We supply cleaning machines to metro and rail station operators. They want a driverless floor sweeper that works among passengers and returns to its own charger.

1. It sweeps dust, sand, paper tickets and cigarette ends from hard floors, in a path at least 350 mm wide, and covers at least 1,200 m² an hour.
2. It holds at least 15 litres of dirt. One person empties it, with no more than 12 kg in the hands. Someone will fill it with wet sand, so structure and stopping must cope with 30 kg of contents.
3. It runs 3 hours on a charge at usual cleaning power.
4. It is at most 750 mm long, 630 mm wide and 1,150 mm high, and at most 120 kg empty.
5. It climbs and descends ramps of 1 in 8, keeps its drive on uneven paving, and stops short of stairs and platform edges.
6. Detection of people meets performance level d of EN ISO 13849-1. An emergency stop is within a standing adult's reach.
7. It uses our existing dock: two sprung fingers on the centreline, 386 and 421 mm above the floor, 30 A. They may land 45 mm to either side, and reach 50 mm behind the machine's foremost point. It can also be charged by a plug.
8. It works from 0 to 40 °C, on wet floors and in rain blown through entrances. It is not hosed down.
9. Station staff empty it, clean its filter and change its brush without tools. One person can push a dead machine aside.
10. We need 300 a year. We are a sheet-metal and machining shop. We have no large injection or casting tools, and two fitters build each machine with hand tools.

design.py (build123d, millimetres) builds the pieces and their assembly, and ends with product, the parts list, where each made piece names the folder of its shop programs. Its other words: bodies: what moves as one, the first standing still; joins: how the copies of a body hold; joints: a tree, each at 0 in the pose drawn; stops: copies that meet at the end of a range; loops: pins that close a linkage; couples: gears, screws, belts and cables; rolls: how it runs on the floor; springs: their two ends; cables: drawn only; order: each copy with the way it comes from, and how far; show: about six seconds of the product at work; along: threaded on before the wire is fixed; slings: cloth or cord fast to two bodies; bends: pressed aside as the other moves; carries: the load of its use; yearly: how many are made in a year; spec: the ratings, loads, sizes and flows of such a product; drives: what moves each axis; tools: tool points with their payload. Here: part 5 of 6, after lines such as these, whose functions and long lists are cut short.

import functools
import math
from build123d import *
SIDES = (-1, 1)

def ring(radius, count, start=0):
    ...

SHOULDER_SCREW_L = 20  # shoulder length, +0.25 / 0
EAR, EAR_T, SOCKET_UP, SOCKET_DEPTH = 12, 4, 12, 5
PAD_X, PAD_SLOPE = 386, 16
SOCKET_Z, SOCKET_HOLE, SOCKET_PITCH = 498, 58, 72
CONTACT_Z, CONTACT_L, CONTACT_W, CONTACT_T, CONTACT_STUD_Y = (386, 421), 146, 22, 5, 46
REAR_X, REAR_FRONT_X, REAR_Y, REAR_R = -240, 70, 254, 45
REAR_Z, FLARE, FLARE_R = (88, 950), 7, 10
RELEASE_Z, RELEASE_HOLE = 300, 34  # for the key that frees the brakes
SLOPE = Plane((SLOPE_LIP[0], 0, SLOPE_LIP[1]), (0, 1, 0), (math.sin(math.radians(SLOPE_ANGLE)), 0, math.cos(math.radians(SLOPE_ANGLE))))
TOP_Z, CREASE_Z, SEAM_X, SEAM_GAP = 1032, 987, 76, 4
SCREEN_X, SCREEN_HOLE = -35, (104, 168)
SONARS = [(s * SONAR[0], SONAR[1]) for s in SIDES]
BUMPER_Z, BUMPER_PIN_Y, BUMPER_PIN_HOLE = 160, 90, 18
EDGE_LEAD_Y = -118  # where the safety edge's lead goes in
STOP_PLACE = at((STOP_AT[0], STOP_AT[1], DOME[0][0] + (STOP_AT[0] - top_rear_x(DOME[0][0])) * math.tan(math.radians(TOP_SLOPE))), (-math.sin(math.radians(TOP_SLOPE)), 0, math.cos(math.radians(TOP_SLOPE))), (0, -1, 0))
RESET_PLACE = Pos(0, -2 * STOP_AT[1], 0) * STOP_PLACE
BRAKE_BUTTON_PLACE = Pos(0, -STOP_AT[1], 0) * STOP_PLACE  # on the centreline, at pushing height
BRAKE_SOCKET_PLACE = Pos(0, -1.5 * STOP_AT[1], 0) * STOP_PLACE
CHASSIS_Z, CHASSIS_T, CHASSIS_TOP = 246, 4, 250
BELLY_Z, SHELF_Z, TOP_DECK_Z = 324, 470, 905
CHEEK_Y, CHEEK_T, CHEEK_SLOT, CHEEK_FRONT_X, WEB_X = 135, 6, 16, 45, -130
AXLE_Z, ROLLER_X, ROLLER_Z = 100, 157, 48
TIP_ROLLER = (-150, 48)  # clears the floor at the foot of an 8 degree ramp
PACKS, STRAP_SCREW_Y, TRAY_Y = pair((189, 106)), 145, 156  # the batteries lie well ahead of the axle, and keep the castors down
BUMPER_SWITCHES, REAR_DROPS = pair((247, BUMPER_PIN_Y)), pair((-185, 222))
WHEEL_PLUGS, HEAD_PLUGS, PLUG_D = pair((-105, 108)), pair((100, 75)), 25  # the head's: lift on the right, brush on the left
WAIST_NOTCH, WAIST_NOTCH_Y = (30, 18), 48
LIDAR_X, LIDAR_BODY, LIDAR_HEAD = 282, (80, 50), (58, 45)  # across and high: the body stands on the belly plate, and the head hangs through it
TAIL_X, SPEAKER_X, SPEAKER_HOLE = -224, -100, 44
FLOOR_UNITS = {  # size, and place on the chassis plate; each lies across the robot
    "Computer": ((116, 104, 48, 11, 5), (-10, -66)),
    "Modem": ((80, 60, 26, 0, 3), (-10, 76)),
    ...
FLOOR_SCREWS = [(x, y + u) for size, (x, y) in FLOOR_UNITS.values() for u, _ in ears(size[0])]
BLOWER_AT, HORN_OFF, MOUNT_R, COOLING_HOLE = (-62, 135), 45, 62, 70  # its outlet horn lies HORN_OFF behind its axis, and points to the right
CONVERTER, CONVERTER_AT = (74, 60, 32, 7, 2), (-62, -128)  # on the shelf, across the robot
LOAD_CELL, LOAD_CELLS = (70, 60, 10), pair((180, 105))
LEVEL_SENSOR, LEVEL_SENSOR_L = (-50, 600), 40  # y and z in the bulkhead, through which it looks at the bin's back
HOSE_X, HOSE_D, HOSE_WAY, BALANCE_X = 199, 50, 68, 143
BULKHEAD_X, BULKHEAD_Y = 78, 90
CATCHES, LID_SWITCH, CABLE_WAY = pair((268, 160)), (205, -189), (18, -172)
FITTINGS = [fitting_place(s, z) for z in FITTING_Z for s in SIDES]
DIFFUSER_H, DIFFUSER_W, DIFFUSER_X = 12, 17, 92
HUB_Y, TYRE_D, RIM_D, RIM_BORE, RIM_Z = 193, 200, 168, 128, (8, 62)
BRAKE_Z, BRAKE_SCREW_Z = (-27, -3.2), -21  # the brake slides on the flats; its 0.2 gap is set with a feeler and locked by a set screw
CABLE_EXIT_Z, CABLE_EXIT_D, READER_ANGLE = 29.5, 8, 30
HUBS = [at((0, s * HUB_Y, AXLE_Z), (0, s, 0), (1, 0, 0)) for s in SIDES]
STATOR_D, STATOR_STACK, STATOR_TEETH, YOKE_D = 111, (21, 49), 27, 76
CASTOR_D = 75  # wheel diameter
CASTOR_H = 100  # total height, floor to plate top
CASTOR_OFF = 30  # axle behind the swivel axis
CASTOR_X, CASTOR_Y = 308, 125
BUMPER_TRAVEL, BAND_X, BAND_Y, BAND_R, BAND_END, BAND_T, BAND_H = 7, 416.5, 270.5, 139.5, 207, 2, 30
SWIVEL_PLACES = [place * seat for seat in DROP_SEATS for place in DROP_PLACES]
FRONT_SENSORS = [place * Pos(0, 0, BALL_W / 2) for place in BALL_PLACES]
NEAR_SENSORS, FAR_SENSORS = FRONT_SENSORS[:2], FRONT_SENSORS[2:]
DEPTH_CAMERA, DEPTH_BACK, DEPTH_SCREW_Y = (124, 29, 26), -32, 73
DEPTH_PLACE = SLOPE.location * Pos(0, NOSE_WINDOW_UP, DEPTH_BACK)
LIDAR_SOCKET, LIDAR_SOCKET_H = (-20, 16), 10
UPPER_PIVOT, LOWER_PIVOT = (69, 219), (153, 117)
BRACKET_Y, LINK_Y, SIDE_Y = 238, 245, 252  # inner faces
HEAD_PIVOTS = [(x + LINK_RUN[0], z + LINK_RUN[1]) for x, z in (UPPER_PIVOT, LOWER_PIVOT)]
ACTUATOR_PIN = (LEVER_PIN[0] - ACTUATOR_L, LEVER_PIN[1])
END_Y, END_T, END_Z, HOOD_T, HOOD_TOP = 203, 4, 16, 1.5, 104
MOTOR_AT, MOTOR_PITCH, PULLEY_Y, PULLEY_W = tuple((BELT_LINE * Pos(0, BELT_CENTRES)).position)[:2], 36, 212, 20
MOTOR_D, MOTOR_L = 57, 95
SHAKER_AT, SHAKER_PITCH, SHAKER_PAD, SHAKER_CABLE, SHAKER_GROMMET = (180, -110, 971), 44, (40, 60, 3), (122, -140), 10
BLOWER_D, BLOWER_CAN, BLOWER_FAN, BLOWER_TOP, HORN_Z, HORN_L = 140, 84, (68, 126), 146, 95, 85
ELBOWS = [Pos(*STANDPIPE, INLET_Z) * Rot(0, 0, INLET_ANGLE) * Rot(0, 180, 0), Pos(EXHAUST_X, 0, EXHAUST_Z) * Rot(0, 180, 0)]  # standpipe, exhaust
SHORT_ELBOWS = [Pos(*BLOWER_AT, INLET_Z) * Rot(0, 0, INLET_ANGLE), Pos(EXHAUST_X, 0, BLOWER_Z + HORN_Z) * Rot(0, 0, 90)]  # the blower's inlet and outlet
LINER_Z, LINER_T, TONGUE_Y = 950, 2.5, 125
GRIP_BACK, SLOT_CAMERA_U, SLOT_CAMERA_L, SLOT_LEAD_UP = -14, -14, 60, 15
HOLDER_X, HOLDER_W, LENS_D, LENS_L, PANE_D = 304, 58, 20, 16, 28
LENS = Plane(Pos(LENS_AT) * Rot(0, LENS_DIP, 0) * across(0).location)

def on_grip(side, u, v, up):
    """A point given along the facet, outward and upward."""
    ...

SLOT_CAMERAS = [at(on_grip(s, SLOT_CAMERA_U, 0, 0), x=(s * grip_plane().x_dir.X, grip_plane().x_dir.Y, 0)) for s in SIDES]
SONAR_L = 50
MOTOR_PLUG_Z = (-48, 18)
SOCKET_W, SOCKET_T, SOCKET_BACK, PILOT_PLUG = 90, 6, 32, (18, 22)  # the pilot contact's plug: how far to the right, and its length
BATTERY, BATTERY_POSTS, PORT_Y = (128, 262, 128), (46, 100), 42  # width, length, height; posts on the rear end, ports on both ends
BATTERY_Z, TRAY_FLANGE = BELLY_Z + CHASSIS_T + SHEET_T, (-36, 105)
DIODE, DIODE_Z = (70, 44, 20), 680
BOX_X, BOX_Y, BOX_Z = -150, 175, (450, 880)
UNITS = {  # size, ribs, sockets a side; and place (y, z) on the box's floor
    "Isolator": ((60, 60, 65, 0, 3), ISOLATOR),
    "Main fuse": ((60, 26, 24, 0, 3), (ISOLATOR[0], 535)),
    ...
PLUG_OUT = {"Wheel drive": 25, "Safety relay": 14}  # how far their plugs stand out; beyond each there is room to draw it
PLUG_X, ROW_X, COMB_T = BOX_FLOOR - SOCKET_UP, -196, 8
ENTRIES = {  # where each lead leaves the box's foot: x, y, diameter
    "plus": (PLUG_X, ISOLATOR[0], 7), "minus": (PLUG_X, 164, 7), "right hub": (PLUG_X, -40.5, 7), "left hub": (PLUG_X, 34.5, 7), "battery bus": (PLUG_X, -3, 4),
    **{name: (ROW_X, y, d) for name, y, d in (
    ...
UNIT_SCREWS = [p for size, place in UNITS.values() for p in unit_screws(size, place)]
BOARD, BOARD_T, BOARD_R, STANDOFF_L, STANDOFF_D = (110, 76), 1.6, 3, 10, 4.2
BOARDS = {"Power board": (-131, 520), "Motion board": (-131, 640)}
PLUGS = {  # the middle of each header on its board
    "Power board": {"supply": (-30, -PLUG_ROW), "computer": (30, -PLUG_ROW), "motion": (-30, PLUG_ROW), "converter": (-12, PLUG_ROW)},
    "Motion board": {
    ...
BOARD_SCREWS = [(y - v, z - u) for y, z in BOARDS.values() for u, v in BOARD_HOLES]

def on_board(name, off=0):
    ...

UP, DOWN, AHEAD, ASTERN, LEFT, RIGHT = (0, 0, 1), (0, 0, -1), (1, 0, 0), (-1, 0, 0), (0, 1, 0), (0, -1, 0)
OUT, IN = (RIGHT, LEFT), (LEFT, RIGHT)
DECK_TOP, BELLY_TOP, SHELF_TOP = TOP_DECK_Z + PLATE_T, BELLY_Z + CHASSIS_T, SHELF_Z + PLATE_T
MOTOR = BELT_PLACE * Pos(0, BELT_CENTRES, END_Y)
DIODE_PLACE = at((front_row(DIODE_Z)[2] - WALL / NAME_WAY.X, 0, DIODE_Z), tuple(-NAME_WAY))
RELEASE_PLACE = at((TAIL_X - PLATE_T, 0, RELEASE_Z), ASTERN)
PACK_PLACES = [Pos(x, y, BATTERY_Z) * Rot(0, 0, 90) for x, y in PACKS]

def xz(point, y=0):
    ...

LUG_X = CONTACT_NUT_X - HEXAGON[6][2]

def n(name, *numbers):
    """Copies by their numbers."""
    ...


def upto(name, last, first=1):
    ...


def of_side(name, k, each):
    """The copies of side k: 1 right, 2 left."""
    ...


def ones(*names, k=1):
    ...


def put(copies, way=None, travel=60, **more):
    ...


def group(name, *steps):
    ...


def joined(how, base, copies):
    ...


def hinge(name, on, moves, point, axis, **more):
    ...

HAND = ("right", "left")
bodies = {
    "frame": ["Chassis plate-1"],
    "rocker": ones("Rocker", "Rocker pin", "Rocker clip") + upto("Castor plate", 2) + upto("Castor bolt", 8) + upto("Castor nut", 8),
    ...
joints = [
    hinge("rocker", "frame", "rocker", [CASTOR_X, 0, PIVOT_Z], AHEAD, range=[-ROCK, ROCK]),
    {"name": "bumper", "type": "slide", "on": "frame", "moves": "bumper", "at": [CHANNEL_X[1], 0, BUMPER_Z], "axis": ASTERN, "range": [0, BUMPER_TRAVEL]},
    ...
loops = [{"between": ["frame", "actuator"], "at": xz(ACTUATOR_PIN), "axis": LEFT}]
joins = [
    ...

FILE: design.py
    *joined("weld", "Hanger-1", ones("Nose gusset", "Pivot sleeve", "Bumper channel", "Camera bracket")),
    *joined("weld", "Belly plate-1", ["Waist wall-1"] + upto("Prop", 2)),
    *joined("weld", "Shelf-1", upto("Prop", 2) + upto("Front post", 2) + upto("Bin guide", 5) + ones("Shelf spigot", "Bulkhead")),
    *joined("weld", "Top deck-1", upto("Front post", 2) + upto("Rear post", 2) + ones("Bulkhead", "Deck rib", "Hinge bracket", "Standpipe")), ["Standpipe flange-1", "Standpipe-1", "weld"],
    *joined("weld", "Deck rib-1", upto("Front post", 2)), *[join for k in (1, 2) for join in joined("weld", f"Side web-{k}", ["Chassis plate-1", "Waist wall-1", f"Front post-{k}"])],
    *joined("press", "Chassis plate-1", upto("Chassis nut", 4)), ["Speaker-1", "Chassis plate-1", "glue"],
    *[[f"Shell boss-{k + 1}", f"{'Front' if k < 4 else 'Rear'} post-{k % 2 + 1}", "weld"] for k in range(8)],
    *[[f"Rivet nut-{k + 1}", f"Rear post-{k % 2 + 1}", "crimp"] for k in range(8)],
    *joined("press", "Pivot sleeve-1", upto("Rocker bush", 2)),
    *joined("press", "Bumper channel-1", upto("Guide bush", 4)),
    ["Bumper strip-1", "Bumper band-1", "glue"], ["Band grommet-1", "Bumper band-1", "snap"],
    *joined("glue", "Waist wall-1", ["Lidar mask-1"]),
    *joined("glue", "Diffuser-1", ones("Belly plate", "Light strip")),
    ["Lever-1", "Lift shaft-1", "weld"],  # TIG, in a jig that holds the shaft by its flats
    *joined("weld", "Hood-1", ones("Right end plate", "Left end plate", "Funnel roof", "Spring lug")),  # TIG
    *joined("weld", "Hood front-1", ones("Right end plate", "Left end plate", "Funnel roof")), ["Hood spigot-1", "Funnel roof-1", "weld"], *joined("weld", "Left end plate-1", ones("Belt fence", "Fence front")),
    *joined("press", "Hood-1", upto("Flap nut", 3)), *joined("press", "Hood front-1", upto("Flap nut", 6, 4)),
    *joined("glue", "Idler stub-1", n("Roller bearing inner", 1, 2)), *joined("glue", "Drive stub-1", n("Roller bearing inner", 3, 4)),  # retaining compound
    ["Roller spring-1", "Idler stub-1", "glue"],  # by its end coil, so that it stays with the door
    ["Hose cuff-1", "Hood spigot-1", "press"], ["Hose cuff-2", "Shelf spigot-1", "press"],  # cuffs and elbows are stretched on by hand, then clamped
    *joined("press", "Elbow-1", ones("Standpipe", "Pipe joiner")), *joined("press", "Elbow-2", ["Exhaust pipe-1", "Pipe joiner-2"]),
    *joined("press", "Short elbow-1", ones("Blower", "Pipe joiner")), *joined("press", "Short elbow-2", ones("Blower", "Exhaust pipe")),
    *[[f"Hose clamp-{k}", sleeve, "clamp"] for k, sleeve in enumerate(upto("Hose cuff", 2) + n("Elbow", 1, 1, 2, 2) + n("Short elbow", 1, 1, 2, 2), 1)],
    *joined("weld", "Bin-1", ones("Riser", "Bin rim")),  # hot air
    *joined("press", "Deflector-1", upto("Deflector nut", 2)),
    ["Bin seat-1", "Shelf-1", "glue"], *[[f"Bin pad-{k}", f"Load cell-{k}", "glue"] for k in (1, 2)], ["Silencer-1", "Blower-1", "glue"],
    *[["Bin-1", pad, "rests"] for pad in upto("Bin pad", 2) + ["Bin seat-1"]],
    ["Shaker arm-1", "Liner-1", "weld"],  # spot
    *joined("press", "Liner-1", upto("Filter standoff", 2)), *joined("glue", "Liner-1", ones("Filter gasket", "Filter housing")), ["Shaker pad-1", "Shaker arm-1", "glue"], ["Shaker grommet-1", "Filter housing-1", "snap"],
    *joined("snap", "Filter-1", upto("Filter grommet", 2)),
    ["Cable comb-1", "Electronics box-1", "glue"], ["Isolator gasket-1", "Box cover-1", "glue"],
    *joined("press", "Electronics box-1", upto("Unit nut", len(UNIT_SCREWS)) + upto("Standoff", len(BOARD_SCREWS))),
    *joined("glue", "Lid-1", ones("Right grip", "Left grip", "Camera holder")),
    *joined("glue", "Camera holder-1", ones("Brow camera", "Brow window")),
    *joined("press", "Right grip-1", n("Grip insert", 1, 3)), *joined("press", "Left grip-1", n("Grip insert", 2, 4)),  # set in hot
    *joined("glue", "Liner-1", ["Lid seal-1"] + upto("Bin stop", 2)),
    *joined("glue", "Top cover-1", upto("Cover rail", 2) + ones("Screen", "Roof seal")),
    *joined("glue", "Base cover-1", upto("Cover boss", 4) + ones("Nose window", "Chin flange")),
    *[[f"Boss insert-{k}", f"Cover boss-{k}", "press"] for k in range(1, 5)],  # set in hot
    *joined("glue", "Rear shell-1", upto("Trim", 2) + upto("Seam strip", 2) + ["Shell seal-1"]),
    *joined("glue", "Front shell-1", ones("Name plate", "Charging diodes")),
]
drives = [
    {"joint": "lift", "by": ones("Actuator housing", "Actuator rod"), "rated": 500, "peak": 600, "speed": 10, "brake": True},
    {"joint": "roller", "by": ones("Brush motor", "Brush motor rotor"), "rated": 1.45, "peak": 2.9, "speed": 4800},
    {"joint": "fan", "by": ones("Blower", "Impeller"), "rated": 0.18, "peak": 0.3, "speed": 108000},
]
hubs, castors = [], []
for k, (side, hand, out, inward) in enumerate(zip(SIDES, HAND, OUT, IN), 1):
    bearings = [n("Hub bearing inner", b) + n("Hub bearing outer", b) for b in (2 * k - 1, 2 * k)]
    bodies |= {
        f"{hand} wheel": ones("Tyre", "Rim", "Inner cover", "Outer cover", "Hub magnet ring", "Hub seal", "Encoder ring", "Brake disc", k=k)
        + [copy for name, each in (("Outer cover screw", 6), ("Inner cover screw", 6), ("Hub bearing outer", 2), ("Cover O-ring", 2), ("Brake disc screw", 6)) for copy in of_side(name, k, each)],
        f"{hand} fork": n("Castor fork", k),
        f"{hand} castor": n("Castor wheel", k),
        f"{hand} tip roller": n("Tip roller", k),
        f"{hand} link": ones("Lower link", "Link bush", k=k) + ones("Link pin", "Link screw", k=2 + 2 * k),
    }
    joints += [
        hinge(f"{hand} wheel", "frame", f"{hand} wheel", [0, side * (HUB_Y + sum(RIM_Z) / 2), AXLE_Z], LEFT),
        hinge(f"{hand} swivel", "rocker", f"{hand} fork", [CASTOR_X, side * CASTOR_Y, CASTOR_H], UP),
        hinge(f"{hand} castor", f"{hand} fork", f"{hand} castor", [CASTOR_X + CASTOR_OFF, side * CASTOR_Y, CASTOR_D / 2], LEFT),
        hinge(f"{hand} tip roller", "frame", f"{hand} tip roller", xz(TIP_ROLLER, side * (CHEEK_Y + CHEEK_T + SHOULDER_SCREW_L / 2)), LEFT),
        hinge(f"{hand} link", "frame", f"{hand} link", xz(LOWER_PIVOT, side * LINK_Y), RIGHT),
    ]
    loops.append({"between": [f"{hand} link", "head"], "at": xz(HEAD_PIVOTS[1], side * SIDE_Y), "axis": LEFT})
    drives.append({"joint": f"{hand} wheel", "by": ones("Hub stator", "Hub magnet ring", k=k), "rated": 10, "peak": 25, "speed": 800, "brake": True})
    joins += [
        [f"Tyre-{k}", f"Rim-{k}", "overmould"], [f"Hub magnet ring-{k}", f"Rim-{k}", "glue"],
        *joined("clamp", f"Axle-{k}", ones("Axle leg", "Axle cap", k=k)),
        *joined("glue", f"Axle-{k}", n("Hub stator", k) + of_side("Hub bearing inner", k, 2)),  # retaining compound; flats carry the stator's torque
        *joined("press", f"Axle-{k}", ones("Cable seal", "Lead bush", k=k)),
        *joined("press", f"Inner cover-{k}", [bearings[0][1], f"Hub seal-{k}"]), [bearings[1][1], f"Outer cover-{k}", "press"],
        [f"Encoder ring-{k}", f"Inner cover-{k}", "glue"], [f"Encoder reader-{k}", f"Hub stator-{k}", "glue"],
        [f"Brake shroud-{k}", f"Brake body-{k}", "glue"], [f"Brake seal-{k}", f"Brake shroud-{k}", "press"],  # the sealant also closes the brake's bore; the V-ring is stretched on
        [f"Shaft bush-{k}", f"{hand.title()} link bracket-1", "press"], [f"Link bush-{k}", f"Lower link-{k}", "press"],
        *joined("press", f"{hand.title()} side bracket-1", of_side("Link bush", k + 1, 2)),
        *joined("weld", f"{hand.title()} end plate-1", of_side("Spacer", k, 3)),
        *joined("press", f"Bearing housing-{k}", of_side("Roller bearing outer", k, 2)),
        *joined("glue", f"Battery strap-{k}", of_side("Battery pad", k, 2)), [f"Slot camera-{k}", f"{hand.title()} grip-1", "glue"],
        *joined("solder", f"Contact-{k}", of_side("Contact stud", k, 2)),  # silver braze, by torch
        [f"Skirt-{k}", f"Skirt holder-{k}", "crimp"], [f"Stop collar-{k}", f"Guide pin-{k}", "glue"],
        *joined("press", f"Cover rail-{k}", of_side("Rail nut", k, 2)),
    ]
    hubs += [
        group(f"{hand} rim", put(f"Rim-{k}"), put(f"Tyre-{k}", in_place="poured"), put(f"Hub magnet ring-{k}", out)),  # the tyre is pressed and cured on
        group(f"{hand} inner cover", put(f"Inner cover-{k}"), put(bearings[0], out, 20), put(f"Hub seal-{k}", inward, 15), put(f"Cover O-ring-{2 * k - 1}", out, 15), put(f"Encoder ring-{k}", out, 15), put(f"Brake disc-{k}", inward, 15), put(of_side("Brake disc screw", k, 6), inward, 20)),
        group(f"{hand} outer cover", put(f"Outer cover-{k}"), put(bearings[1], inward, 20), put(f"Cover O-ring-{2 * k}", inward, 15)),
        group(f"{hand} shroud", put(f"Brake shroud-{k}"), put(f"Brake seal-{k}", out, 15)),
        group(
            f"{hand} hub", put(f"Axle-{k}"), put(f"Lead bush-{k}", AHEAD, 15), put(f"Hub stator-{k}", inward, 115), put(f"Encoder reader-{k}", inward, 100), put(f"Cable seal-{k}", inward, 20),
            put(f"@{hand} inner cover", inward, 85), put(f"@{hand} rim", out, 70), put(of_side("Inner cover screw", k, 6), inward, 25),
            put(f"@{hand} outer cover", out, 25), put(of_side("Outer cover screw", k, 6), out, 25), put(f"Brake body-{k}", inward), put(f"Brake set screw-{k}", tuple(Plane(HUBS[k - 1]).y_dir), 50),
            put(f"@{hand} shroud", inward, 60),
        ),
        put(f"@{hand} hub", DOWN, 220), put(f"Axle cap-{k}", DOWN), put(of_side("Cap screw", k, 2), DOWN),
    ]
    castors += [
        put(ones("Castor plate", "Castor fork", "Castor wheel", k=k), DOWN),
        *[put(of_side("Castor bolt", k, 4)[j::2], path=[(0, 0, -22), (0, 30 * s, 0), (0, 0, -90)]) for j, s in enumerate(SIDES)],
        put(of_side("Castor nut", k, 4), UP, 40),
    ]


def each_side(name, each=1, ways=OUT, travel=40):
    return [put(of_side(name, k, each), way, travel) for k, way in enumerate(ways, 1)]


def cartridge(k, stub, *steps):
    bearings = [put(ones("Roller bearing inner", "Roller bearing outer", k=2 * k - 1 + j), ways[k - 1], 20) for j, ways in enumerate((IN, OUT))]
    return group(f"cartridge {k}", put(f"Bearing housing-{k}"), *bearings, put(stub, IN[k - 1], 70), *steps)


def clamped(k, *steps):
    """Elbow k with its two clamps; 3 and 4 are the short ones."""
    elbow, copy = Plane((ELBOWS + SHORT_ELBOWS)[k - 1]), (upto("Elbow", 2) + upto("Short elbow", 2))[k - 1]
    return group(f"elbow {k}", put(copy), put(f"Hose clamp-{2 * k + 1}", tuple(-elbow.z_dir), 20), put(f"Hose clamp-{2 * k + 2}", tuple(elbow.x_dir), 20), *steps)


INLET_WAY = Plane(SHORT_ELBOWS[0]).x_dir


# Screws without a lock nut go in with medium threadlocker, but for those in plastics and those that service undoes.
order = [
    put("Chassis plate-1"), put(upto("Chassis nut", 4), UP, 10),
    put("Cross web-1", DOWN), put("Actuator lug-1", AHEAD, 40), put(upto("Cheek", 2), DOWN, 240), put(upto("Drop bracket", 2), DOWN), put("Tail plate-1", ASTERN),
    group("hanger", put("Hanger-1"), put("Pivot sleeve-1", AHEAD, 90), put("Bumper channel-1", UP, 110), put("Camera bracket-1", UP)), put("Nose gusset-1", DOWN, 80), put("@hanger", AHEAD, 120),
    put("Waist wall-1", UP), put("Belly plate-1", UP), put(upto("Prop", 2), UP), put(upto("Front post", 2), UP, 100), put(upto("Rear post", 2), UP, 100), *each_side("Side web"),
    put("Shelf-1", AHEAD, 450), put("Shelf spigot-1", UP), put("Bulkhead-1", UP, 450), put(upto("Bin guide", 5), UP, 20),
    put("Deck rib-1", UP), put("Top deck-1", UP), put("Hinge bracket-1", UP), group("standpipe", put("Standpipe-1"), put("Standpipe flange-1", UP, 10)), put("@standpipe", UP, 110),
    put(n("Shell boss", 1, 3), RIGHT, 30), put(n("Shell boss", 2, 4), LEFT, 30), put(upto("Shell boss", 8, 5), ASTERN, 30), put(upto("Rivet nut", 8), ASTERN, 30),
    put(upto("Motor plug", 4), DOWN, 25), put(upto("Motor plug nut", 4), UP, 20),

    put("Rocker bush-1", ASTERN, 20), put("Rocker bush-2", AHEAD, 20), put(n("Guide bush", 1, 2), ASTERN, 10), put(n("Guide bush", 3, 4), AHEAD, 10),
    put(upto("Bumper switch", 2) + n("Drop sensor", 5, 6), DOWN, 20),
    *[put(copies, tuple(Plane(place).z_dir), 20) for k, place in enumerate(SWIVEL_PLACES, 1) for copies in (ones("Swivel mount", "Swivel ball", k=k), of_side("Swivel screw", k, 2))],
    *[put(f"Drop sensor-{k}", tuple(Plane(place).z_dir), 20) for k, place in enumerate(FRONT_SENSORS, 1)],
    put(upto("Bumper spring", 2), DOWN), put(upto("Guide pin", 2), AHEAD, 160), put(upto("Guide clip", 2), DOWN, 30), put(upto("Stop collar", 2), AHEAD, 20),
    put("Depth camera-1", tuple(SLOPE.z_dir)), put(upto("Depth camera screw", 2), tuple(SLOPE.z_dir)),
    put("Lidar mask-1", AHEAD, 120), put("Lidar-1", path=[(0, 0, 50), (160, 0, 0)]), put(upto("Lidar screw", 4), UP, LIDAR_BODY[1] + 20),
    put("Diffuser-1", AHEAD, 300), put("Light strip-1", UP, 20), put("Spring anchor-1", DOWN, 35), put("Anchor nut-1", UP, 30),
    put(ones(*FLOOR_UNITS, "Speaker"), path=[(0, 0, 20), (-25, 0, 0), (0, 0, 70), (-330, 0, 0)]), put(upto("Computer screw", len(FLOOR_SCREWS)), path=[(0, 0, 90), (-300, 0, 0)]),
    *[group(f"sonar {k}", put(f"Sonar-{k}"), put(f"Sonar nut-{k}", ASTERN, 25)) for k in (1, 2)], put(["@sonar 1"], ASTERN, 40), put(["@sonar 2"], ASTERN, 40), put("Release switch-1", ASTERN, 50),
    put(n("Sonar nut", 3, 4), AHEAD, 30), put("Release switch nut-1", AHEAD, 42),

    group(
        "lift", put("Lift shaft-1"), put("Lever-1", RIGHT, 260),
        *[step for k, hand in enumerate(HAND) for step in (put(f"{hand.title()} link bracket-1", OUT[k], 50), put(f"Shaft bush-{k + 1}", OUT[k], 20))],
        *each_side("Lift arm"), *each_side("Arm cap"), *each_side("Arm cap screw", 3), *each_side("Arm screw"),
    ),
    put("@lift", DOWN, 250), put(upto("Link bracket screw", 4), DOWN, 15),
    put(ones("Actuator housing", "Actuator rod"), DOWN, 180), put(upto("Actuator bolt", 2), RIGHT, 40), put(upto("Actuator nut", 2), LEFT, 20),
    put(upto("Axle leg", 2), DOWN, 180), *each_side("Leg screw", 4, IN), *each_side("Tip roller"), *each_side("Tip roller screw"), *each_side("Tip roller nut", ways=IN),

    group("window", put("Nose window-1"), put("Window bezel-1", tuple(SLOPE.z_dir), 20), put(upto("Bezel screw", 2), tuple(SLOPE.z_dir), 20), put(upto("Bezel nut", 2), tuple(-SLOPE.z_dir), 20)),
    group("base cover", put("Base cover-1"), put(upto("Cover boss", 4), DOWN, 180), put(upto("Boss insert", 4), DOWN, 20), put("@window", tuple(-SLOPE.z_dir), 30), put("Chin flange-1", ASTERN, 40)),
    put("@base cover", AHEAD, 400), put(upto("Base cover screw", 4), DOWN, 20),
    group("band", put("Bumper band-1"), put("Band grommet-1", AHEAD, 15)), put("@band", AHEAD, 220), put(upto("Band screw", 2), AHEAD, 20), put("Bumper strip-1", AHEAD, 220),
    group("rocker", put("Rocker-1"), *castors), put("@rocker", DOWN, 60), put("Rocker pin-1", ASTERN, 120), put("Rocker clip-1", DOWN, 40),

    cartridge(1, "Idler stub-1", put("Roller spring-1", LEFT, 30)), cartridge(2, "Drive stub-1"),
    *[group(f"{hand} side bracket", put(f"{hand.title()} side bracket-1"), put(of_side("Link bush", k + 2, 2), IN[k], 15)) for k, hand in enumerate(HAND)],
    group("hood front", put("Hood front-1"), put(upto("Flap nut", 6, 4), ASTERN, 10)),
    group("brush motor", put(ones("Brush motor", "Brush motor rotor")), put("Motor pulley-1", LEFT, 40), put("Motor pulley screw-1", tuple(Plane(MOTOR).y_dir), 40)),
    group("hose", put(["Hose-1"] + upto("Hose cuff", 2)), put("Hose clamp-1", DOWN, 20), put("Hose clamp-2", UP, 20)),
    group(
        "head", put("Hood-1"), put(upto("Flap nut", 3), AHEAD, 10), put("Spring lug-1", UP), put("Right end plate-1", RIGHT), put("Left end plate-1", LEFT), put("@hood front", AHEAD), put("Funnel roof-1", UP), put("Hood spigot-1", UP), put("Belt fence-1", LEFT), put("Fence front-1", LEFT), *each_side("Spacer", 3),
        put("Rear flap-1", ASTERN, 20), put("Flap clamp-1", ASTERN, 20), put(upto("Flap screw", 3), ASTERN, 20), put("Front flap-1", AHEAD, 20), put("Flap clamp-2", AHEAD, 20), put(upto("Flap screw", 6, 4), AHEAD, 20),
        put("Roller-1", path=[(3, 0, 0), (0, 0, -120)]), put("Roller door-1", RIGHT, 30), put(upto("Door screw", 2), RIGHT, 20), put("@cartridge 1", RIGHT, 70), put("@cartridge 2", LEFT, 70), *each_side("Housing screw", 3),
        *each_side("Side flap"), *each_side("Side flap washer", 2), *each_side("Side flap screw", 2),
        put("@brush motor", RIGHT, 40), put(upto("Motor screw", 4), LEFT, 20),
        put("Roller pulley-1", LEFT, 40), put("Roller pulley screw-1", UP, 40), put("Belt-1", in_place="wound"),  # an endless belt, laid on with the motor slid down
        put("@right side bracket", RIGHT), put("@left side bracket", LEFT), *each_side("Side bracket screw", 3), *[put(ones("Skirt", "Skirt holder", k=k), OUT[k - 1], 40) for k in (1, 2)], *each_side("Skirt clamp"), *each_side("Skirt bolt", 2), *each_side("Skirt nut", 2, IN, 12), put("@hose", UP, 100), put("Balance spring-1", UP, 100),
    ),
    put("@head", DOWN, 470),  # the spring is stretched and hooked into its anchor
    *[step for k in (1, 2) for step in (group(f"link {k}", put(f"Lower link-{k}"), put(f"Link bush-{k}", IN[k - 1], 15)), put(f"@link {k}", ASTERN, 140))],
    *[put(n(name, *numbers), way, 20) for name in ("Link pin", "Link screw") for numbers, way in zip(((1, 3, 4), (2, 5, 6)), OUT)],
    *hubs,
    put("Belt cover-1", path=[(0, 0, -91), (0, 110, 0)]), put("Belt cover screw-1", LEFT, 90), put("Belt guard-1", LEFT, 110), put(upto("Guard screw", 2), LEFT, 90),

    put("Converter-1", UP, 40), put(upto("Converter screw", 2), UP, 20), put("Level sensor-1", ASTERN, 20),
    clamped(3, put("Pipe joiner-1", tuple(INLET_WAY), 20)), clamped(4),
    group("blower", put(ones("Blower", "Impeller")), put(upto("Rubber mount", 3) + ["Silencer-1"], DOWN, 25), put("@elbow 3", UP, 20), put("@elbow 4", RIGHT, 20)),
    clamped(1), put("@elbow 1", DOWN, 30), put("@blower", path=[(0, 0, 1.5), tuple(-20 * INLET_WAY), (0, -50, 0), (-250, 0, 0)]),
    put(upto("Mount screw", 3), path=[(0, 0, -20), (0, -40, 0), (-300, 0, 0)]), put("Exhaust pipe-1", path=[(0, 0, -45), (-250, 0, 0)]),
    *[step for k in (1, 2) for step in (
        group(f"strap {k}", put(f"Battery strap-{k}"), put(of_side("Battery pad", k, 2), DOWN, 20)),
        group(f"battery {k}", put(f"Battery tray-{k}"), put(f"Battery-{k}", UP), put(f"@strap {k}", UP, 140)), put(f"@battery {k}", ASTERN, 600),
    )],
    put(upto("Strap screw", 4), UP, 20), clamped(2), put("@elbow 2", path=[(0, 0, -18), (0, 70, 0), (0, 0, 12), (-260, 0, 0)]), put("Pipe joiner-2", ASTERN, 100),
    group(
        "electronics", put("Electronics box-1"), put(upto("Unit nut", len(UNIT_SCREWS)) + upto("Standoff", len(BOARD_SCREWS)), AHEAD, 20),
        put(ones(*UNITS) + upto("Drive plug", 6) + upto("Controller plug", 14), ASTERN, 90), put(upto("Unit screw", len(UNIT_SCREWS)), ASTERN, 90), put(ones(*BOARDS), ASTERN, 90), put(upto("Board screw", len(BOARD_SCREWS)), ASTERN, 90), put("Cable comb-1", DOWN, 20),
    ),
    put("@electronics", ASTERN, 100), put(upto("Box screw", 4), ASTERN, 30),
    group("box cover", put("Box cover-1"), put("Isolator gasket-1", AHEAD, 20)), put("@box cover", ASTERN, 100), put(upto("Box cover screw", 4), ASTERN, 30),

    put(["Bin seat-1"] + upto("Load cell", 2), UP, 40), put(upto("Load cell screw", 4) + upto("Bin pad", 2), UP, 40), put(upto("Magnetic catch", 2) + ["Lid switch-1"], UP, 20), put(upto("Catch nut", 2), DOWN, 65),
    group("deflector", put("Deflector-1"), put(upto("Deflector nut", 2), AHEAD, 10)),
    group(
        "bin", put("Bin-1"), put("Bin rim-1", UP, 20), put("Riser-1", DOWN, 380), put("@deflector", path=[(0, 0, 20), (23, 0, 0), (0, 0, 80)]), put(upto("Deflector screw", 2), ASTERN, 20),
        put(upto("Bin handle", 2), ASTERN, 220), put(upto("End washer", 2), AHEAD, 20), put(upto("Handle screw", 2), AHEAD, 20),
    ),
    put("@bin", UP, 470),
    group("filter housing", put("Filter housing-1"), put("Shaker grommet-1", UP, 60)),
    group(
        "liner", put("Liner-1"), put(upto("Filter standoff", 2), UP, 15), put("Shaker arm-1", UP), put("Shaker pad-1", DOWN, 10), put("Shaker-1", RIGHT, 30), put(upto("Shaker screw", 2), RIGHT, 20), put("@filter housing", UP),
        put(ones("Lid seal", "Filter gasket") + upto("Bin stop", 2), DOWN, 20), put(ones("Fixed leaf", "Moving leaf"), ASTERN, 20), put(ones("Fixed leaf", "Moving leaf", k=2), ASTERN, 20), put(upto("Moving leaf screw", 4), AHEAD, 20),
    ),
    group("filter", put("Filter-1"), *each_side("Filter grommet", travel=25)),

    group(
        "lid", put("Lid-1"), put(ones("Right grip", "Left grip", "Camera holder"), ASTERN, 270), *[put(f"Slot camera-{k}", tuple(Plane(place).y_dir), 40) for k, place in enumerate(SLOT_CAMERAS, 1)],
        put(upto("Grip insert", 4), DOWN, 20), put("Brow camera-1", tuple(-LENS.z_dir), 20), put("Brow window-1", tuple(LENS.z_dir), 30),
        put("@liner", ASTERN, 300), put(upto("Liner screw", 4), DOWN, 20), put("@filter", DOWN), put(upto("Hand screw", 2), DOWN, 20),
    ),

    group("rear shell", put("Rear shell-1"), *each_side("Trim", travel=20), *each_side("Seam strip", ways=IN), put("Shell seal-1", UP, 20)),
    *[group(f"contact {k}", put(f"Contact-{k}"), put(of_side("Contact stud", k, 2), ASTERN, 20)) for k in (1, 2)],
    group(
        "front shell", put("Front shell-1"), put(["Name plate-1", "Charging socket-1"] + upto("Contact pad", 2), AHEAD), put("@contact 1", AHEAD), put("@contact 2", AHEAD), put(upto("Socket screw", 4), AHEAD, 30),
        *[put(copies, ASTERN, 25) for copies in (upto("Front washer", 4) + upto("Contact washer", 4), upto("Front nut", 4) + upto("Contact nut", 4), upto("Contact lug", 2), n("Contact nut", 5, 6), "Charging diodes-1")],
    ),
    *[group(f"rail {k}", put(f"Cover rail-{k}"), put(of_side("Rail nut", k, 2), UP, 10)) for k in (1, 2)],
    group(
        "top cover", put("Top cover-1"), put("@rail 1", LEFT), put("@rail 2", RIGHT), put("Screen-1", UP, 40), put("Roof seal-1", AHEAD, 30),
        put(ones("Stop guard base", "Stop guard shroud"), tuple(Plane(STOP_PLACE).z_dir)), put(ones("Stop button", "Stop button head", "Reset button", "Brake button", "Brake socket"), tuple(Plane(STOP_PLACE).z_dir), 80), put(ones("Stop button nut", "Reset button nut", "Brake button nut", "Brake socket nut"), tuple(-Plane(STOP_PLACE).z_dir), 45),
    ),
    put("@lid", UP, 120), put(upto("Fixed leaf screw", 4), ASTERN, 20), put("@top cover", UP, 130), put(upto("Rail screw", 4), DOWN, 20),
    put("@rear shell", (-1, 0, -0.1), 340), put(upto("Cup washer", 8, 5), ASTERN, 30), put(upto("Shell screw", 8, 5), ASTERN, 30),
    put("@front shell", AHEAD, 480), *[put(n(name, k, k + 2), tuple(Plane(FITTINGS[k - 1]).z_dir), 30) for name in ("Cup washer", "Shell screw") for k in (1, 2)],
]

# ---------------------------------------------------------------- harness
# Rails
#   Battery, 25.6 V, 60 A: two packs in parallel, main fuse, isolator.
#   Charging, 30 A: socket and contacts each feed the packs' fused ports through an ideal diode of their own, so neither is ever live from the other or from the packs.
#   Drives, 25.6 V: contactor, which precharges first; fuse block; 30 A to the wheel drive, 10 A to the brush driver, 20 A to the fan driver.
#   Controls, 25.6 V, 10 A: taken ahead of the contactor to the power board, which passes it to the converter (5 A) and the motion board.
#   Safety, 24 V within 2 %, 4 A, from the converter, whatever the packs stand at: safety controller, which feeds brakes, contactor, scanner and its sensors.
#   Motion board, 25.6 V, 3 A: lift actuator, shaker, light strip, sonars, load cells and level sensor; its own 5 V, 1 A feeds amplifier, controller and CAN.
#   12 V, 5 A, from the power board: computer, which feeds modem, screen and the four cameras.
#   Standby, regulated 24 V, 25 Wh: kept charged from the safety rail; it holds both brakes open for 35 minutes.
#     Its output loops through the brake socket and the brake button. A pack plugged into the socket takes its place.
# Loads and inputs
#   Hub motors, 10 A each, peak 25 A, with Hall sensors and encoders: wheel drive, one hybrid cable through each axle.
#   Brakes, 0.75 A each: an output of the safety controller, through the release switch.
#   Brush motor, 6 A: brush driver. Vacuum motor, 14 A, and its thermistor: fan driver; a blinded filter or hose shows as a fall of current, and stops it.
#   Lift actuator, 1 A: H-bridge of the motion board. Shaker and light strip: its two low-side switches. Speaker: its amplifier. REARM: its high-side switch.
#   Sonars, lid switch, both load cells and the level sensor: inputs of the motion board.
#   Stop button, scanner and tilt sensor (two channels each), reset button, safety edge, both bumper switches, six drop sensors (ten outputs), the charging socket's pilot contact, release switch,
#     the contactor's mirror contact and the wheel drive's encoder repeat: inputs of the safety controller. Four of its signal outputs choose the scanner's field.
#   CAN: computer, motion board, safety controller, fan driver, brush driver, wheel drive, both packs. Ethernet: the scanner's ranges, to the computer.
# Stops; the safety controller reports them on two lines, STOPPED and BUMPED, and on CAN
#   Stop button: a ramp of 1.6 m/s2, then two channels cut the drives: safe torque off on all three, and the contactor. The brakes fall in, and lift and shaker lose their feed.
#     Only the reset button ends this stop, and only if the mirror contact has shown the contactor open; the motion board's REARM line has no effect on it.
#   Scanner: the same ramp, but the contactor stays in, and the robot goes on 2 s after the field is clear. Speed and slope choose the field: 125 ms of travel, the braking way and 200 more.
#     On the level it reaches 1020 before the bumper at 1.4 m/s and 350 at 0.5 m/s. It is muted only to dock or creep, at 0.1 m/s and on falls to 6 degrees: the stop then takes 15 at most of the bumper's 21.
#   Edge, bumper switch, near or rear drop sensor: the same ramp, with the contactor in. After REARM the robot may only creep away, at 0.1 m/s, until that input is clear.
#     At the foot or crest of a mapped ramp it may also creep on, if only drop sensors have tripped, and as long as the floor stays inside their second windows.
#   The controller watches ramps, direction and speed by the encoders, against the table of speeds at the drop sensors; any excess acts as the stop button does.
#   Pilot contact: while a plug is in the charging socket, or its lead is off, torque stays off and the brakes stay in.
#   Release switch: its key cuts the drives and puts the brakes on the standby battery, so that the robot can be pushed though it is off, flat or stopped.
#     The brakes then open only while the brake button is held.
# On the motion board each pin-out has a JST plug of its own: supply XH 2, inputs XH 3, shaker PH 2, CAN PH 3, safety controller PH 4, actuator PH 5, speaker ZH 2, light ZH 3.
# Wheels, brush and lift unplug under the chassis plate, and the front shell at the packs and at the pilot contact. All leads enter the box from below.
# The looms are tied to posts and plates every 100 mm and beside each plug; the ties are not drawn
RED, DARK, GREY, ORANGE = "red rubber", "black rubber", "grey rubber", "orange rubber"
LOOM_Y, NOSE_LOOM_Z, PLUG_TOP, PLUG_FOOT = 172, CHASSIS_TOP + 13, CHASSIS_Z + MOTOR_PLUG_Z[1], CHASSIS_Z + MOTOR_PLUG_Z[0]


def cable(d, finish, *corners):
    """Straight runs between corners (x, y, z), or (x, y, z, body), with bends of three diameters' radius."""
    points, on = [Vector(c[:3]) for c in corners], [c[3] if len(c) > 3 else "frame" for c in corners]
    ways = [(b - a).normalized() for a, b in zip(points, points[1:])]
    through = [(on[0], points[0], ways[0])]
    for body, corner, before, after in zip(on[1:], points[1:], ways, ways[1:]):
        run = 3.1 * d * math.tan(math.radians(before.get_angle(after)) / 2)
        through += [(body, corner - before * run, before), (body, corner + after * run, after)]
    through.append((on[-1], points[-1], ways[-1]))
    return {"d": d, "finish": finish, "through": [[body, [round(c, 2) for c in point], [round(c, 3) for c in way]] for body, point, way in through]}


def plug(unit, side, k, z):
    """From socket k on a unit's upper (1) or lower (-1) side, or the plug in it, straight up or down to z."""
    (length, width, *_, ways), (y, middle) = UNITS[unit]
    y += k * length / (ways + 1)
    return [(PLUG_X, y, middle + side * (width / 2 + PLUG_OUT.get(unit, -SOCKET_DEPTH))), (PLUG_X, y, z)]


def header(board, name, x, z=None):
    """From a board's header straight out to x, then up or down to z."""
    start = tuple((on_board(board, BOARD_T + 5) * Pos(*PLUGS[board][name])).position)
    return [start, (x, *start[1:])] + ([(x, start[1], z)] if z else [])


def floor_plug(unit, side, k, out, z=None):
    """From socket k on the front (1) or rear (-1) of a unit on the chassis plate, straight out, then up to z."""
    (length, width, *_, ways), (x, y) = FLOOR_UNITS[unit]
    y, low = y + k * length / (ways + 1), CHASSIS_TOP + SOCKET_UP
    return [(x + side * (width / 2 - SOCKET_DEPTH), y, low), (x + side * (width / 2 + out), y, low)] + ([(x + side * (width / 2 + out), y, z)] if z else [])


def entry(name, z, top=BOX_Z[0] + 35):
    """Down through the cable comb to z."""
    x, y, _ = ENTRIES[name]
    return [(x, y, top), (x, y, z)]


def back(corners):
    return corners[::-1]


def along(place, *points):
    return [tuple((place * Pos(*p)).position) for p in points]


def on_lid(*corners):
    return [(*p, "lid") for p in corners]


def loom(side, z):
    """Inside the waist wall, from the front rearward."""
    return [(178, side * 96, z), (110, side * LOOM_Y, z), (-120, side * LOOM_Y, z)]


def from_nose(start, lane, z):
    """From a sensor under the base cover, through the waist wall's notch into the loom."""
    side = SIDES[start[-1][1] > 0]
    return [*start, *((x, side * (WAIST_NOTCH_Y + lane), NOSE_LOOM_Z) for x in (266, 215)), *loom(side, z)]


def junction(side, k, z):
    """Into the sensor junction: leads from the left take its front sockets, those from the right its rear ones."""
    way = back(floor_plug("Sensor junction", side, k - 0.5, 14, z))
    return [(way[0][0], side * 150, z), *way]


def from_above(k, name):
    """From the top deck down the box's right side, and up into it from below."""
    x, (_, y, _), z = -180 + 7 * k, ENTRIES[name], BOX_Z[0] - 25 - 6 * k
    return [(x, -186, 865), (x, -186, z), (ROW_X, y, z), entry(name, 0)[0]]


def past_hinge(k):
    """From the lid, round the top cover's edge and down through the top deck; the loop gives the slack."""
    x, y = CABLE_WAY[0] - 15 + 6 * k, -204 + 4 * k
    return [*on_lid((72, y, 946), (30, y, 946)), (30, y, 985), (x - 30, y + 16, 985), (x, CABLE_WAY[1], 940), (x, CABLE_WAY[1], 886)]


def to_computer(k):
    """From the top deck down through the shelf, to a rear socket of the computer."""
    x = CABLE_WAY[0] - 15 + 6 * k
    return [(x, CABLE_WAY[1], 400), *back(floor_plug("Computer", -1, k - 1, 14, 318))]


def lid_channel(side, u, up):
    """Rearward between a grip and the filter housing."""
    return on_lid(on_grip(side, u, -39, up), on_grip(side, -132, -39, up))


def pack(k, u, end, z, out):
    """From a post or port on a pack's rear (1) or front (-1) end, straight out."""
    return along(PACK_PLACES[k], (u, end * (BATTERY[1] / 2 + (12 if abs(u) == BATTERY_POSTS[0] else -SOCKET_DEPTH)), z), (u, end * (BATTERY[1] / 2 + out), z))


def from_shelf(start, name, z):
    """Down through a window of the shelf to z, rearward past the exhaust, and up into the box."""
    x, y, _ = start[-1]
    side = SIDES[y > 0]
    return [*start, (x, y, z), (-110, side * 75, z), (-160, side * 40, z), *back(entry(name, z))]


def converter(k, out):
    """From a socket on the converter's front, straight out."""
    (x, y), (length, width, *_, ways) = CONVERTER_AT, CONVERTER
    return [(x + width / 2 + u, y + k * length / (ways + 1), SHELF_TOP + SOCKET_UP) for u in (-SOCKET_DEPTH, out)]


def scanner(side, z):
    """From a socket on the scanner's top, between the hose and a pack."""
    x, y = LIDAR_X + LIDAR_SOCKET[0], side * LIDAR_SOCKET[1]
    return [(x, y, BELLY_TOP + LIDAR_BODY[1] + LIDAR_SOCKET_H), (x, y, z), (HOSE_X + 30, side * 36, z), (40, side * 36, z)]


def diode(side, k, out):
    """From a socket on the charging diodes' lower (1) or upper (-1) side."""
    return along(DIODE_PLACE, *((k * DIODE[0] / 4, side * (DIODE[1] / 2 + v), SOCKET_UP) for v in (-SOCKET_DEPTH, out)))


(POST_U, POST_UP), POST_Z = BATTERY_POSTS, BATTERY_Z + BATTERY_POSTS[1]
MOTION, POWER, SAFETY = "Motion board", "Power board", "Safety relay"
RELEASE_END = tuple((RELEASE_PLACE * Pos(0, 0, -42)).position)
cables = [
    # batteries and drives' supply
    *[cable(7, finish, *pack(0, s * POST_U, 1, POST_UP + 4 * s, out), *back(pack(1, s * POST_U, 1, POST_UP + 4 * s, out))) for s, finish, out in zip(SIDES, (DARK, RED), (36, 46))],
    cable(7, RED, *pack(1, POST_U, 1, POST_UP - 4, 150), *back(plug("Main fuse", -1, 0, POST_Z - 4))),
    cable(7, RED, plug("Main fuse", 1, 0, 0)[0], plug("Isolator", -1, 0, 0)[0]),
    cable(7, RED, plug("Isolator", 1, 0, 0)[0], plug("Contactor", -1, 0, 0)[0]),
    cable(7, RED, plug("Contactor", 1, 0, 0)[0], plug("Fuse block", -1, 0, 0)[0]),
    cable(7, DARK, *pack(1, -POST_U, 1, POST_UP + 4, 120), *back(entry("minus", POST_Z - 14, 720)), *back(plug("Fuse block", -1, 1, 746))),
    cable(3, RED, *plug("Isolator", 1, -1, 640), (PLUG_X, 94, 656), (PLUG_X, 94, 732), *back(plug("Fuse block", -1, -1, 748))),
    cable(7, ORANGE, *plug("Fuse block", 1, -1, 845), *back(plug("Fan driver", 1, 1, 845))),
    cable(6, ORANGE, *plug("Fuse block", 1, 0, 854), (PLUG_X, 68, 854), (PLUG_X, 68, 757), *back(plug("Brush driver", 1, 1, 757))),
    cable(7.5, ORANGE, *plug("Fuse block", 1, 1, 863), (PLUG_X, 82, 863), (PLUG_X, 82, 657), *back(plug("Wheel drive", 1, 1, 657))),
    cable(5, ORANGE, *plug("Fuse block", 1, 1, 864), (-200, 90, 864), (-200, -66, 864), (-200, -66, 550), *back(header(POWER, "supply", -200))),
    # controls' supply and the stop circuit
    cable(5, GREY, *header(POWER, "motion", -186), *back(header(MOTION, "supply", -186))),
    cable(4, ORANGE, *from_shelf(converter(-0.5, 40), "to converter", 412), (-213, ENTRIES["to converter"][1], 510), (-213, -50, 532), *back(header(POWER, "converter", -213))),
    cable(4, ORANGE, *from_shelf(converter(0.5, 36), "from converter", 407), (-214, -5, 540), (-214, -126.5, 680), (-214, -126.5, 716), *back(plug(SAFETY, -1, -1, 716))),
    *[cable(3, GREY, *header(MOTION, name, x), (x, plug(SAFETY, -1, k, 0)[0][1], 718), *back(plug(SAFETY, -1, k, 718))) for name, x, k in (("stopped", -200, -3), ("bumped", -205, -2))],
    cable(4, GREY, *header(MOTION, "relay", -192), (-192, -116, 716), *back(plug(SAFETY, -1, 0, 716))),
    cable(4, GREY, *plug(SAFETY, -1, 3, 719), (-192, -84.5, 719), (-192, -60, 750), (-192, 114, 742), *back(plug("Contactor", 1, -1, 742))),
    cable(5, GREY, *plug(SAFETY, -1, 2, 710), (PLUG_X, -74, 696), (PLUG_X, -74, 655), *back(plug("Wheel drive", 1, -1, 655))),
    cable(3, GREY, *plug(SAFETY, 1, 3, 842), *back(plug("Fan driver", 1, -1.2, 842))),
    cable(3, GREY, plug("Fan driver", -1, -1.2, 0)[0], plug("Brush driver", 1, -1.2, 0)[0]),
    cable(5, GREY, *along(STOP_PLACE, (0, 0, -42), (0, 0, -70)), (-160, -186, 896), *from_above(3, "stop"), (-210, -147.5, 560), (-210, -147.5, 842), *back(plug(SAFETY, 1, -3, 842))),
    cable(4, GREY, *along(RESET_PLACE, (0, 0, -42), (0, 0, -74)), (-173, -186, 892), *from_above(1, "reset"), (-210, -137, 560), (-210, -137, 842), *back(plug(SAFETY, 1, -2, 842))),
    cable(8, GREY, *floor_plug("Sensor junction", -1, 1.5, 22, 320), *back(entry("sensors", 410)), (-206, -76, 570), (-206, -76, 730), (-214, -126.5, 800), (-214, -126.5, 852), *back(plug(SAFETY, 1, -1, 852))),
    cable(6, GREY, *scanner(-1, 408), (-110, -45, 418), (-160, -32, 418), *back(entry("scanner", 418)), (-207, -24, 570), (-207, -24, 760), (-207, -105.5, 864), *back(plug(SAFETY, 1, 1, 864))),
    # brakes: through the release switch to the wheels' plugs
    cable(6, GREY, *plug(SAFETY, 1, 0, 842), (-202, -116, 842), (-208, -50, 740), (-208, -50, 560), *entry("brakes", 400), (-160, -40, 345), (-160, -4, RELEASE_Z + 4), (RELEASE_END[0], -4, RELEASE_Z + 4)),
    cable(4, GREY, (RELEASE_END[0], 4, RELEASE_Z + 4), (-128, 4, RELEASE_Z + 4), *back(floor_plug("Standby battery", 1, -1, 14, RELEASE_Z + 4))),
    cable(4, GREY, *along(BRAKE_BUTTON_PLACE, (4, 0, -42), (4, 0, -70)), (-150, 60, 930), (-166, 186, 896), (-166, 186, 345), *back(floor_plug("Standby battery", -1, 1, 14, 330))),
    cable(4, GREY, *along(BRAKE_SOCKET_PLACE, (4, 0, -42), (4, 0, -62)), *along(BRAKE_BUTTON_PLACE, (-4, 0, -62), (-4, 0, -42))),
    *[cable(4, DARK, (RELEASE_END[0], 4 * s, RELEASE_Z - 4), (-160, 4 * s, RELEASE_Z - 4), (x - 7, y - 40 * s, RELEASE_Z - 4), (x - 7, y, RELEASE_Z - 4), (x - 7, y, PLUG_TOP)) for s, (x, y) in zip(SIDES, WHEEL_PLUGS)],
    # the sensors that stop the robot
    *[cable(4, GREY, *from_nose([(*switch, CHASSIS_TOP + 3), (*switch, 267)], -8, 296), *junction(s, -2, 296)) for s, switch in zip(SIDES, BUMPER_SWITCHES)],
    *[cable(4, GREY, *from_nose([*along(sensor, (0, 0, -7), (0, 0, -56)), (254, s * 168, 261)], 8, 301), *junction(s, -1, 301)) for s, sensor in zip(SIDES, NEAR_SENSORS)],
    *[cable(4, GREY, *from_nose([*along(sensor, (0, 0, -7), (0, 0, -34)), (238, s * 170, 200), (238, s * 170, 260)], 3, 306), *junction(s, 0, 306)) for s, sensor in zip(SIDES, FAR_SENSORS)],
    *[cable(4, GREY, (*sensor, CHASSIS_TOP + 3), (*sensor, 311), (-172, s * LOOM_Y, 311), *junction(s, 1, 311)) for s, sensor in zip(SIDES, REAR_DROPS)],
    cable(
        3, GREY, *from_nose([(BAND_X + BAND_T + 5, EDGE_LEAD_Y, BUMPER_Z, "bumper"), (375, EDGE_LEAD_Y, BUMPER_Z, "bumper"), (340, -150, 175), (300, -120, 200), (245, -120, 215), (245, -134, 240), (245, -134, 261)], -2, 291),
        *back(floor_plug("Sensor junction", 1, 1.5, 20, 291)),
    ),
    cable(4, GREY, *floor_plug("Tilt sensor", -1, 0, 14, 318), (-170, 20, 318), *back(floor_plug("Sensor junction", -1, 2.5, 14, 318))),
    cable(
        4, GREY, (PAD_X - SOCKET_BACK - PILOT_PLUG[1], -PILOT_PLUG[0], SOCKET_Z), (312, -PILOT_PLUG[0], SOCKET_Z), (312, -PILOT_PLUG[0], 430), (290, -36, 398), (30, -36, 398),
        (-30, -12, 318), *back(floor_plug("Sensor junction", 1, 2.5, 14, 318)),
    ),
    # hub motors: the jacket ends in the axle, and its cores go on to the coils and the encoder
    *[cable(7, DARK, *plug("Wheel drive", -1, s, 425), (-150, 0.7 * y, 385), (x, y, 340), (x, y, PLUG_TOP)) for s, (x, y) in zip(SIDES, WHEEL_PLUGS)],
    *[cable(7, DARK, (x, y, PLUG_FOOT), (x, y, AXLE_Z), (0, y, AXLE_Z), (0, s * (HUB_Y + 18), AXLE_Z)) for s, (x, y) in zip(SIDES, WHEEL_PLUGS)],
    *[cable(2.5, RED, *along(hub, (0, 0, 18), (0, 0, CABLE_EXIT_Z - 1), (YOKE_D / 2, 0, 35))) for hub in HUBS],
    *[cable(2, GREY, *along(hub, (0, 2, 18), (0, 2, CABLE_EXIT_Z - 1), (18, 2, 31), (*ring(32, 1, READER_ANGLE)[0], 33))) for hub in HUBS],
    *[cable(4, DARK, (x + 6, y, PLUG_FOOT), (x + 6, y, 150), (x + 6, s * 150, 150), (x + 6, s * 150, AXLE_Z), (-43, s * 150, AXLE_Z), (-43, s * (HUB_Y + BRAKE_Z[0]), AXLE_Z)) for s, (x, y) in zip(SIDES, WHEEL_PLUGS)],
    # brush motor, vacuum motor, actuator, shaker
    cable(7, DARK, (MOTOR_AT[0], END_Y - MOTOR_L, MOTOR_AT[1] - 12, "head"), (MOTOR_AT[0], 28, MOTOR_AT[1] - 12, "head"), (92, 28, 135), (*HEAD_PLUGS[1], 150), (*HEAD_PLUGS[1], PLUG_FOOT)),
    cable(7, DARK, *plug("Brush driver", -1, 1, 676), (ROW_X, 44, 650), (ROW_X, 58, 590), entry("brush", 400)[1], (-90, 140, 310), (60, 140, 310), (*HEAD_PLUGS[1], 310), (*HEAD_PLUGS[1], PLUG_TOP)),
    cable(7, DARK, *plug("Fan driver", -1, 0, 755), (ROW_X - 14, 0, 755), (ROW_X - 14, 0, 660), (ROW_X, 44, 560), *entry("fan", 400), (35, BLOWER_AT[1], 400), (35, BLOWER_AT[1], 525), (BLOWER_AT[0] + BLOWER_CAN / 2, BLOWER_AT[1], 525)),
    cable(5, DARK, *header(MOTION, "actuator", -192, 570), *entry("actuator", 400), (-90, -140, 312), (60, -140, 312), (*HEAD_PLUGS[0], 312), (*HEAD_PLUGS[0], PLUG_TOP)),
    cable(5, DARK, (*HEAD_PLUGS[0], PLUG_FOOT), (*HEAD_PLUGS[0], 170), (40, -60, 160), (22, -30, ACTUATOR_PIN[1] + 38, "actuator"), (22, 0, ACTUATOR_PIN[1] + 38, "actuator"), (ACTUATOR_PIN[0] + 110, 0, ACTUATOR_PIN[1] + 38, "actuator")),
    cable(
        3, DARK, *on_lid((SHAKER_AT[0] - 16, SHAKER_AT[1] - 20, SHAKER_AT[2]), (140, SHAKER_AT[1] - 20, SHAKER_AT[2]), (*SHAKER_CABLE, 978), (*SHAKER_CABLE, 1011), (88, SHAKER_CABLE[1], 1008), (88, -160, 965)),
        *past_hinge(4), (-180, -186, 886), *from_above(0, "shaker")[1:], *back(header(MOTION, "shaker", -202, 570)),
    ),
    # load cells and level sensor
    *[
        cable(4, GREY, *from_shelf([(x - LOAD_CELL[0] / 2, y - 20 * s, SHELF_TOP + 5), (110, y, SHELF_TOP + 5), (5, y, SHELF_TOP + 5)], f"{hand} cell", 402 + 10 * (s > 0)), (lane, 0, 570), (lane, -80, 687), *back(header(MOTION, f"{hand} cell", lane)))
        for s, hand, (x, y), lane in zip(SIDES, HAND, LOAD_CELLS, (-197, -187))
    ],
    cable(4, GREY, *from_shelf([(BULKHEAD_X - LEVEL_SENSOR_L, *LEVEL_SENSOR), (15, *LEVEL_SENSOR), (4, -90, 530)], "level", 397), (-192, 0, 580), (-192, -80, 687), *back(header(MOTION, "level", -192))),
    # sonars, lid switch, light and speaker
    *[cable(4, GREY, (REAR_X - FLARE + SONAR_L, y, z), (-150, y, z), (-150, 1.25 * y, z), (-150, 1.25 * y, 415), *back(entry(f"{hand} sonar", 415)), *back(header(MOTION, f"{hand} sonar", x, 570))) for hand, (y, z), x in zip(HAND, SONARS, (-196, -191))],
    cable(4, GREY, (*LID_SWITCH, TOP_DECK_Z - 4), (*LID_SWITCH, 886), (115, -222, 886), (40, -218, 886), (0, -190, 880), (-166, -186, 880), *from_above(2, "lid")[1:], *back(header(MOTION, "lid", -208, 570))),
    cable(4, GREY, *header(MOTION, "light", -186, 570), *entry("light", 410), (-140, 190, 400), (DIFFUSER_X - 20, 196, 345), (DIFFUSER_X - 20, 236, BELLY_TOP + 6), (DIFFUSER_X, 236, BELLY_TOP + 6)),
    cable(4, DARK, *header(MOTION, "speaker", -197, 570), *entry("speaker", 410), (SPEAKER_X, -40, 330), (SPEAKER_X, -8, 300), (SPEAKER_X, -8, CHASSIS_TOP + 17)),
    # CAN
    cable(4, GREY, *header(MOTION, "drives", -200), (-200, -105.5, 716), *back(plug(SAFETY, -1, 1, 716))),
    cable(4, GREY, *plug(SAFETY, 1, 2, 850), *back(plug("Fan driver", 1, -0.8, 850))),
    cable(4, GREY, plug("Fan driver", -1, -0.8, 0)[0], plug("Brush driver", 1, -0.8, 0)[0]),
    cable(4, GREY, *plug("Brush driver", -1, -1, 676), *back(plug("Wheel drive", 1, 0, 650))),
    cable(4, GREY, *plug("Wheel drive", -1, 0, 425), (-150, -60, 390), (-110, -64, 380), *back(pack(0, PORT_Y, 1, POST_UP / 2, 60))),
    cable(4, GREY, *pack(0, -PORT_Y, 1, POST_UP / 2, 24), *back(pack(1, -PORT_Y, 1, POST_UP / 2, 24))),
    cable(4, GREY, *header(MOTION, "computer", -186, 570), *entry("bus", 400), (-90, -150, 290), (20, -150, CHASSIS_TOP + SOCKET_UP), (56, -150, CHASSIS_TOP + SOCKET_UP), *back(floor_plug("Computer", 1, -1, 14))),
    # computer
    cable(6, ORANGE, *header(POWER, "computer", ROW_X, 400), (-90, -143, 296), (20, -143, CHASSIS_TOP + SOCKET_UP), (66, -143, CHASSIS_TOP + SOCKET_UP), *back(floor_plug("Computer", 1, 0, 24))),
    cable(5, GREY, *floor_plug("Computer", 1, 1, 24), (66, 0, 290), (66, 0, 340), (20, 20, 408), *back(scanner(1, 408))),
    cable(5, GREY, *floor_plug("Computer", 1, 2, 14), *back(floor_plug("Modem", 1, 0, 36))),
    cable(4, GREY, *from_nose([*along(DEPTH_PLACE, (-DEPTH_CAMERA[0] / 2, 0, 13), (-105, 0, 13)), (256, -112, 222), (256, -134, 240), (256, -134, 261)], -12, 280)[:-2], (110, -130, 280), *back(floor_plug("Computer", 1, -2, 30))),
    cable(5, GREY, (SCREEN_X, -60, TOP_Z - 22), (SCREEN_X, -60, 975), (CABLE_WAY[0] + 3, -160, 945), (CABLE_WAY[0] + 3, -160, 880), *to_computer(3)),
    cable(3, GREY, *on_lid(*along(LENS.location, (0, 0, -LENS_L), (0, 0, -40)), (288, -125, LINER_Z + 10)), *lid_channel(-1, 40, 13), *past_hinge(0), *to_computer(0)),
    cable(3, GREY, *on_lid(on_grip(-1, SLOT_CAMERA_U, GRIP_BACK, SLOT_LEAD_UP)), *lid_channel(-1, SLOT_CAMERA_U, SLOT_LEAD_UP), *past_hinge(1), *to_computer(1)),
    cable(3, GREY, *on_lid(on_grip(1, SLOT_CAMERA_U, GRIP_BACK, SLOT_LEAD_UP)), *lid_channel(1, SLOT_CAMERA_U, SLOT_LEAD_UP), *on_lid((82, 190, 958), (82, -150, 958)), *past_hinge(2), *to_computer(2)),
    # charging; the two leads to the packs hang in loops, and reach while the front shell stands before the robot
    cable(8, ORANGE, (PAD_X - SOCKET_BACK, 0, SOCKET_Z), (325, 0, SOCKET_Z), (325, 0, 570), *back(diode(1, 0, 30))),
    *[cable(5, finish, (LUG_X - 3.5, CONTACT_STUD_Y + 24, z), (LUG_X - 3.5, CONTACT_STUD_Y + 44, z), (355, 96 + 4 * s, 460), (352, 80 + 4 * s, 590), *back(diode(1, 1 + 0.2 * s, 30))) for s, z, finish in zip(SIDES, CONTACT_Z, (DARK, RED))],
    *[cable(8, ORANGE, *diode(-1, s, 30), (330, s * 112, 730), (336, PACKS[k][1] + PORT_Y - 56, 370), (346, PACKS[k][1] + PORT_Y, 370), *back(pack(k, PORT_Y, -1, POST_UP, 26))) for k, s in enumerate(SIDES)],
]
